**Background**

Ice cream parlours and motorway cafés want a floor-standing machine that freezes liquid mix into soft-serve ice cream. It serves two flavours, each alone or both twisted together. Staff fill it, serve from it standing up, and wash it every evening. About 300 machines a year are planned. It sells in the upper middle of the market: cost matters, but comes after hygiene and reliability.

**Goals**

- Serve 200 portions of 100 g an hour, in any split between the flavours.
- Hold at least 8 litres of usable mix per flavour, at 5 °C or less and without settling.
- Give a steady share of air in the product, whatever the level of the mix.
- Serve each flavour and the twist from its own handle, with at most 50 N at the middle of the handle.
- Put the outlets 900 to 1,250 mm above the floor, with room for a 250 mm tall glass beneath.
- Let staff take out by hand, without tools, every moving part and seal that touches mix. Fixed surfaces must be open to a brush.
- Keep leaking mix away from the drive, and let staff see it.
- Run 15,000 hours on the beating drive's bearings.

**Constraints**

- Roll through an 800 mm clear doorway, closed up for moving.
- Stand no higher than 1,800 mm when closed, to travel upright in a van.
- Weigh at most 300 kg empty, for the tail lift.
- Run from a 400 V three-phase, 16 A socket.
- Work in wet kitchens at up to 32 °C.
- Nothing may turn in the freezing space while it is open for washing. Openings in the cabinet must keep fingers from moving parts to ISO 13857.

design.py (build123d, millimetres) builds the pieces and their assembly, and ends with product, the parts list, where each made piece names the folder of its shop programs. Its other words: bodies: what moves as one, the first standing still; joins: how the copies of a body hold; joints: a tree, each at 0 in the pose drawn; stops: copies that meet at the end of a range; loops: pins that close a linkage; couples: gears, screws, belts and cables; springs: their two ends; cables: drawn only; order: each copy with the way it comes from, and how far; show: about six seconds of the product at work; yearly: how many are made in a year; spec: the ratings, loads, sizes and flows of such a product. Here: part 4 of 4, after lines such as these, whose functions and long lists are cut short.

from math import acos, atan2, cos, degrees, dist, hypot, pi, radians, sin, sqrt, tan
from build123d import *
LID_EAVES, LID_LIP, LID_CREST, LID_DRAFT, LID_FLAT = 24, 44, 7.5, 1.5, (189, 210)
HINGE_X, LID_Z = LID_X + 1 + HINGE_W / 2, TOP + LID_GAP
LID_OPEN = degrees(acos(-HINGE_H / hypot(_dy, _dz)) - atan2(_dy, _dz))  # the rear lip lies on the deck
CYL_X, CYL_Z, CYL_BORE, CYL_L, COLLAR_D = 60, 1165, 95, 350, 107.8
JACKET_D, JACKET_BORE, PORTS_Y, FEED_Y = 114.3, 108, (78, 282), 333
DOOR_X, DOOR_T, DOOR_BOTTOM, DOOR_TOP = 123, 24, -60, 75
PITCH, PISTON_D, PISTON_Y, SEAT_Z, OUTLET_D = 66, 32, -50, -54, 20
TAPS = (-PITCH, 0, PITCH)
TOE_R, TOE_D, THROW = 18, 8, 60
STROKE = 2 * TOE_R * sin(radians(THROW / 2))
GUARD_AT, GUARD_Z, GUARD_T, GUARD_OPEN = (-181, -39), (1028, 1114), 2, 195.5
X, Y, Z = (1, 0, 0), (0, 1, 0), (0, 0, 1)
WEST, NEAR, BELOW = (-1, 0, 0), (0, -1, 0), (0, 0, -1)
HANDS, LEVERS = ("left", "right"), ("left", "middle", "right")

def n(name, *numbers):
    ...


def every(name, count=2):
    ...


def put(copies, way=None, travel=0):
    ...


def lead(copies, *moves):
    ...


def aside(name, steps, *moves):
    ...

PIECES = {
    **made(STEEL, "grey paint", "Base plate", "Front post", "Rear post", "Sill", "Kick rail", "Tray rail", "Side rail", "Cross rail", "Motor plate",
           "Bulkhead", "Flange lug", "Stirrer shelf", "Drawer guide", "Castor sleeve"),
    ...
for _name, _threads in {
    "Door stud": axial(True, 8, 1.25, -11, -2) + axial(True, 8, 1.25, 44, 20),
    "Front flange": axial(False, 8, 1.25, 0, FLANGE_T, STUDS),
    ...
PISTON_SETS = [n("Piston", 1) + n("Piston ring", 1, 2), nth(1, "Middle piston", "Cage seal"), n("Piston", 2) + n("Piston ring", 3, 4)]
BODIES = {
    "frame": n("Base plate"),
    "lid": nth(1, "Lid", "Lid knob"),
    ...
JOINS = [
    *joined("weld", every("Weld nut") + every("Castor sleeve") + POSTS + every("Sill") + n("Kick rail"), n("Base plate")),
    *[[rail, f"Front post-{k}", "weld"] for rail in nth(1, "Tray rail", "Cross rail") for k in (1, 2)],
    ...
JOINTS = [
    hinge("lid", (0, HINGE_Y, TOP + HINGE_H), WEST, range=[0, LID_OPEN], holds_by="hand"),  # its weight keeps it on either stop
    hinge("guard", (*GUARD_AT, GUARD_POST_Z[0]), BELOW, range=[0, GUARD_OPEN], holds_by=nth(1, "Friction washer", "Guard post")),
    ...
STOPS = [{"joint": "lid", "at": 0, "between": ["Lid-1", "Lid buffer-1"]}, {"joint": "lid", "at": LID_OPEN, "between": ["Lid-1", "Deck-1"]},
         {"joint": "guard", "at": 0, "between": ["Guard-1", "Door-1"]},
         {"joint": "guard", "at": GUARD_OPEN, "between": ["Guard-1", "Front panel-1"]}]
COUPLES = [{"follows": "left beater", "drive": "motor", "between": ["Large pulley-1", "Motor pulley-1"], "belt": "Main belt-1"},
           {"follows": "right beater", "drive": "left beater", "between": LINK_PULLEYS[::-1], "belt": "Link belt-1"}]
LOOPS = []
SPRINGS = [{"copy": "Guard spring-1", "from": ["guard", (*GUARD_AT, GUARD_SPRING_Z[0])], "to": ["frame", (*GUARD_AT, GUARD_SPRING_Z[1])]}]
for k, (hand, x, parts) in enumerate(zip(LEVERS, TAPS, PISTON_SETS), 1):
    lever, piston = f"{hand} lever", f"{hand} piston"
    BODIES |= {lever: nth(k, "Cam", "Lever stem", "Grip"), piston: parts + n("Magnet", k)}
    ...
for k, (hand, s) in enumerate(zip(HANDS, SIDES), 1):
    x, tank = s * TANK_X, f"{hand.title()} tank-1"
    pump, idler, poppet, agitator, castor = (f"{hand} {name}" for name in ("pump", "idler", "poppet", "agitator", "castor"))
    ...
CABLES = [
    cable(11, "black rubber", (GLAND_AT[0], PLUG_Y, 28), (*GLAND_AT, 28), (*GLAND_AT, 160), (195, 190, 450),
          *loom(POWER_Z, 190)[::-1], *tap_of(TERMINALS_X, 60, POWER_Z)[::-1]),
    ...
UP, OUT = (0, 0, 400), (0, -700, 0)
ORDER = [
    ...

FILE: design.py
    *[step for k in (1, 2) for step in aside(f"counter-beater {k}", [put(n("Counter-beater", k)), put(n("Counter-beater pin", k), Y, 30)], OUT)],
    put(every("Beater bearing"), NEAR, 50),
    *aside("pivot", [put(n("Guard bracket")), put(n("Guard pin"), Z, 10), put(n("Friction washer"), Z, 100)], (0, -30, 0)), put(every("Bracket screw"), NEAR, 100),

    *aside("head", [
        put(n("Door")), put(every("Door ring") + n("Door magnet"), Y, 25),
        *[step for k, (piston, *seals) in enumerate(PISTON_SETS, 1) for step in aside(f"tap {k}", [
            put([piston]), put(n("Magnet", k), Y, 25), put(seals, BELOW, 45),
            *aside(f"handle {k}", [put(n("Cam", k)), put(n("Lever stem", k), Z, 20), put(n("Grip", k), Z, 40)], (0, -30, 0))], (0, 0, 130))],
        put(n("Pivot rod"), X, 230), put(n("Rod knob"), X, 20), put(n("Rod clip"), Y, 12)], OUT),
    put(every("Star nut", 4), NEAR, 100),
    {"group": "outlet guard", "steps": [put(n("Guard")), put(n("Guard floor"), BELOW, 10), put(n("Guard arm"), WEST, 10), put(n("Guard post"), WEST, 10)]},
    {**lead(["@outlet guard"], (0, 0, 93), OUT), "turn": {"at": (*GUARD_AT, 0), "axis": BELOW, "angle": 90}},
    *[lead(n(name), (0, 0, 60), OUT) for name in ("Guard spring", "Guard washer", "Guard screw")],
]

product = {
    "name": "Soft-serve ice cream machine",
    "yearly": 300,
    "pieces": PIECES, "bodies": BODIES, "joins": JOINS, "joints": JOINTS, "stops": STOPS, "loops": LOOPS, "couples": COUPLES, "springs": SPRINGS,
    "cables": CABLES, "order": ORDER,
    "spec": {
        "size": [None, None, LID_Z + LID_LIP], "volts": 400, "watts": 3900,
        "work": [{"drive": f"{hand} lever", "by": "hand", "out": f"{hand} piston", "travel": STROKE, "newtons": 100} for hand in LEVERS],
        "loads": [{"in": "Cylinder-1", "bar": 4}, {"joint": "middle lever", "newtons": 50}, {"joint": "left beater", "newton_metres": 37},
                  *[{"joint": f"{hand} pump", "newton_metres": 1} for hand in HANDS]],
        "flows": [{"of": "milk", "bar": 2.5, "in": (s * CYL_X, FEED_Y, CYL_Z + 90), "out": (x, PISTON_Y, CYL_Z + DOOR_BOTTOM + 1),
                   "open": {f"{hand} lever": THROW}, "shut": {f"{hand} lever": 0}, "bore": 6} for hand, x, s in zip(LEVERS, TAPS, (-1, -1, 1))],
    },
    "show": [{"move": {"lid": LID_OPEN, "selector": 90}, "seconds": 1},
             {"move": {"motor": 2610, "stirrer": 360, "fan": 1080}, "seconds": 1.5, "steady": True},
             {"move": {"lid": 0, "guard": 120}, "seconds": 1}, {"move": {"middle lever": THROW}, "seconds": 0.8},
             {"move": {"motor": 5220, "stirrer": 720, "fan": 2160}, "seconds": 1.2, "steady": True}, {"move": {"middle lever": 0}, "seconds": 0.7}],
}
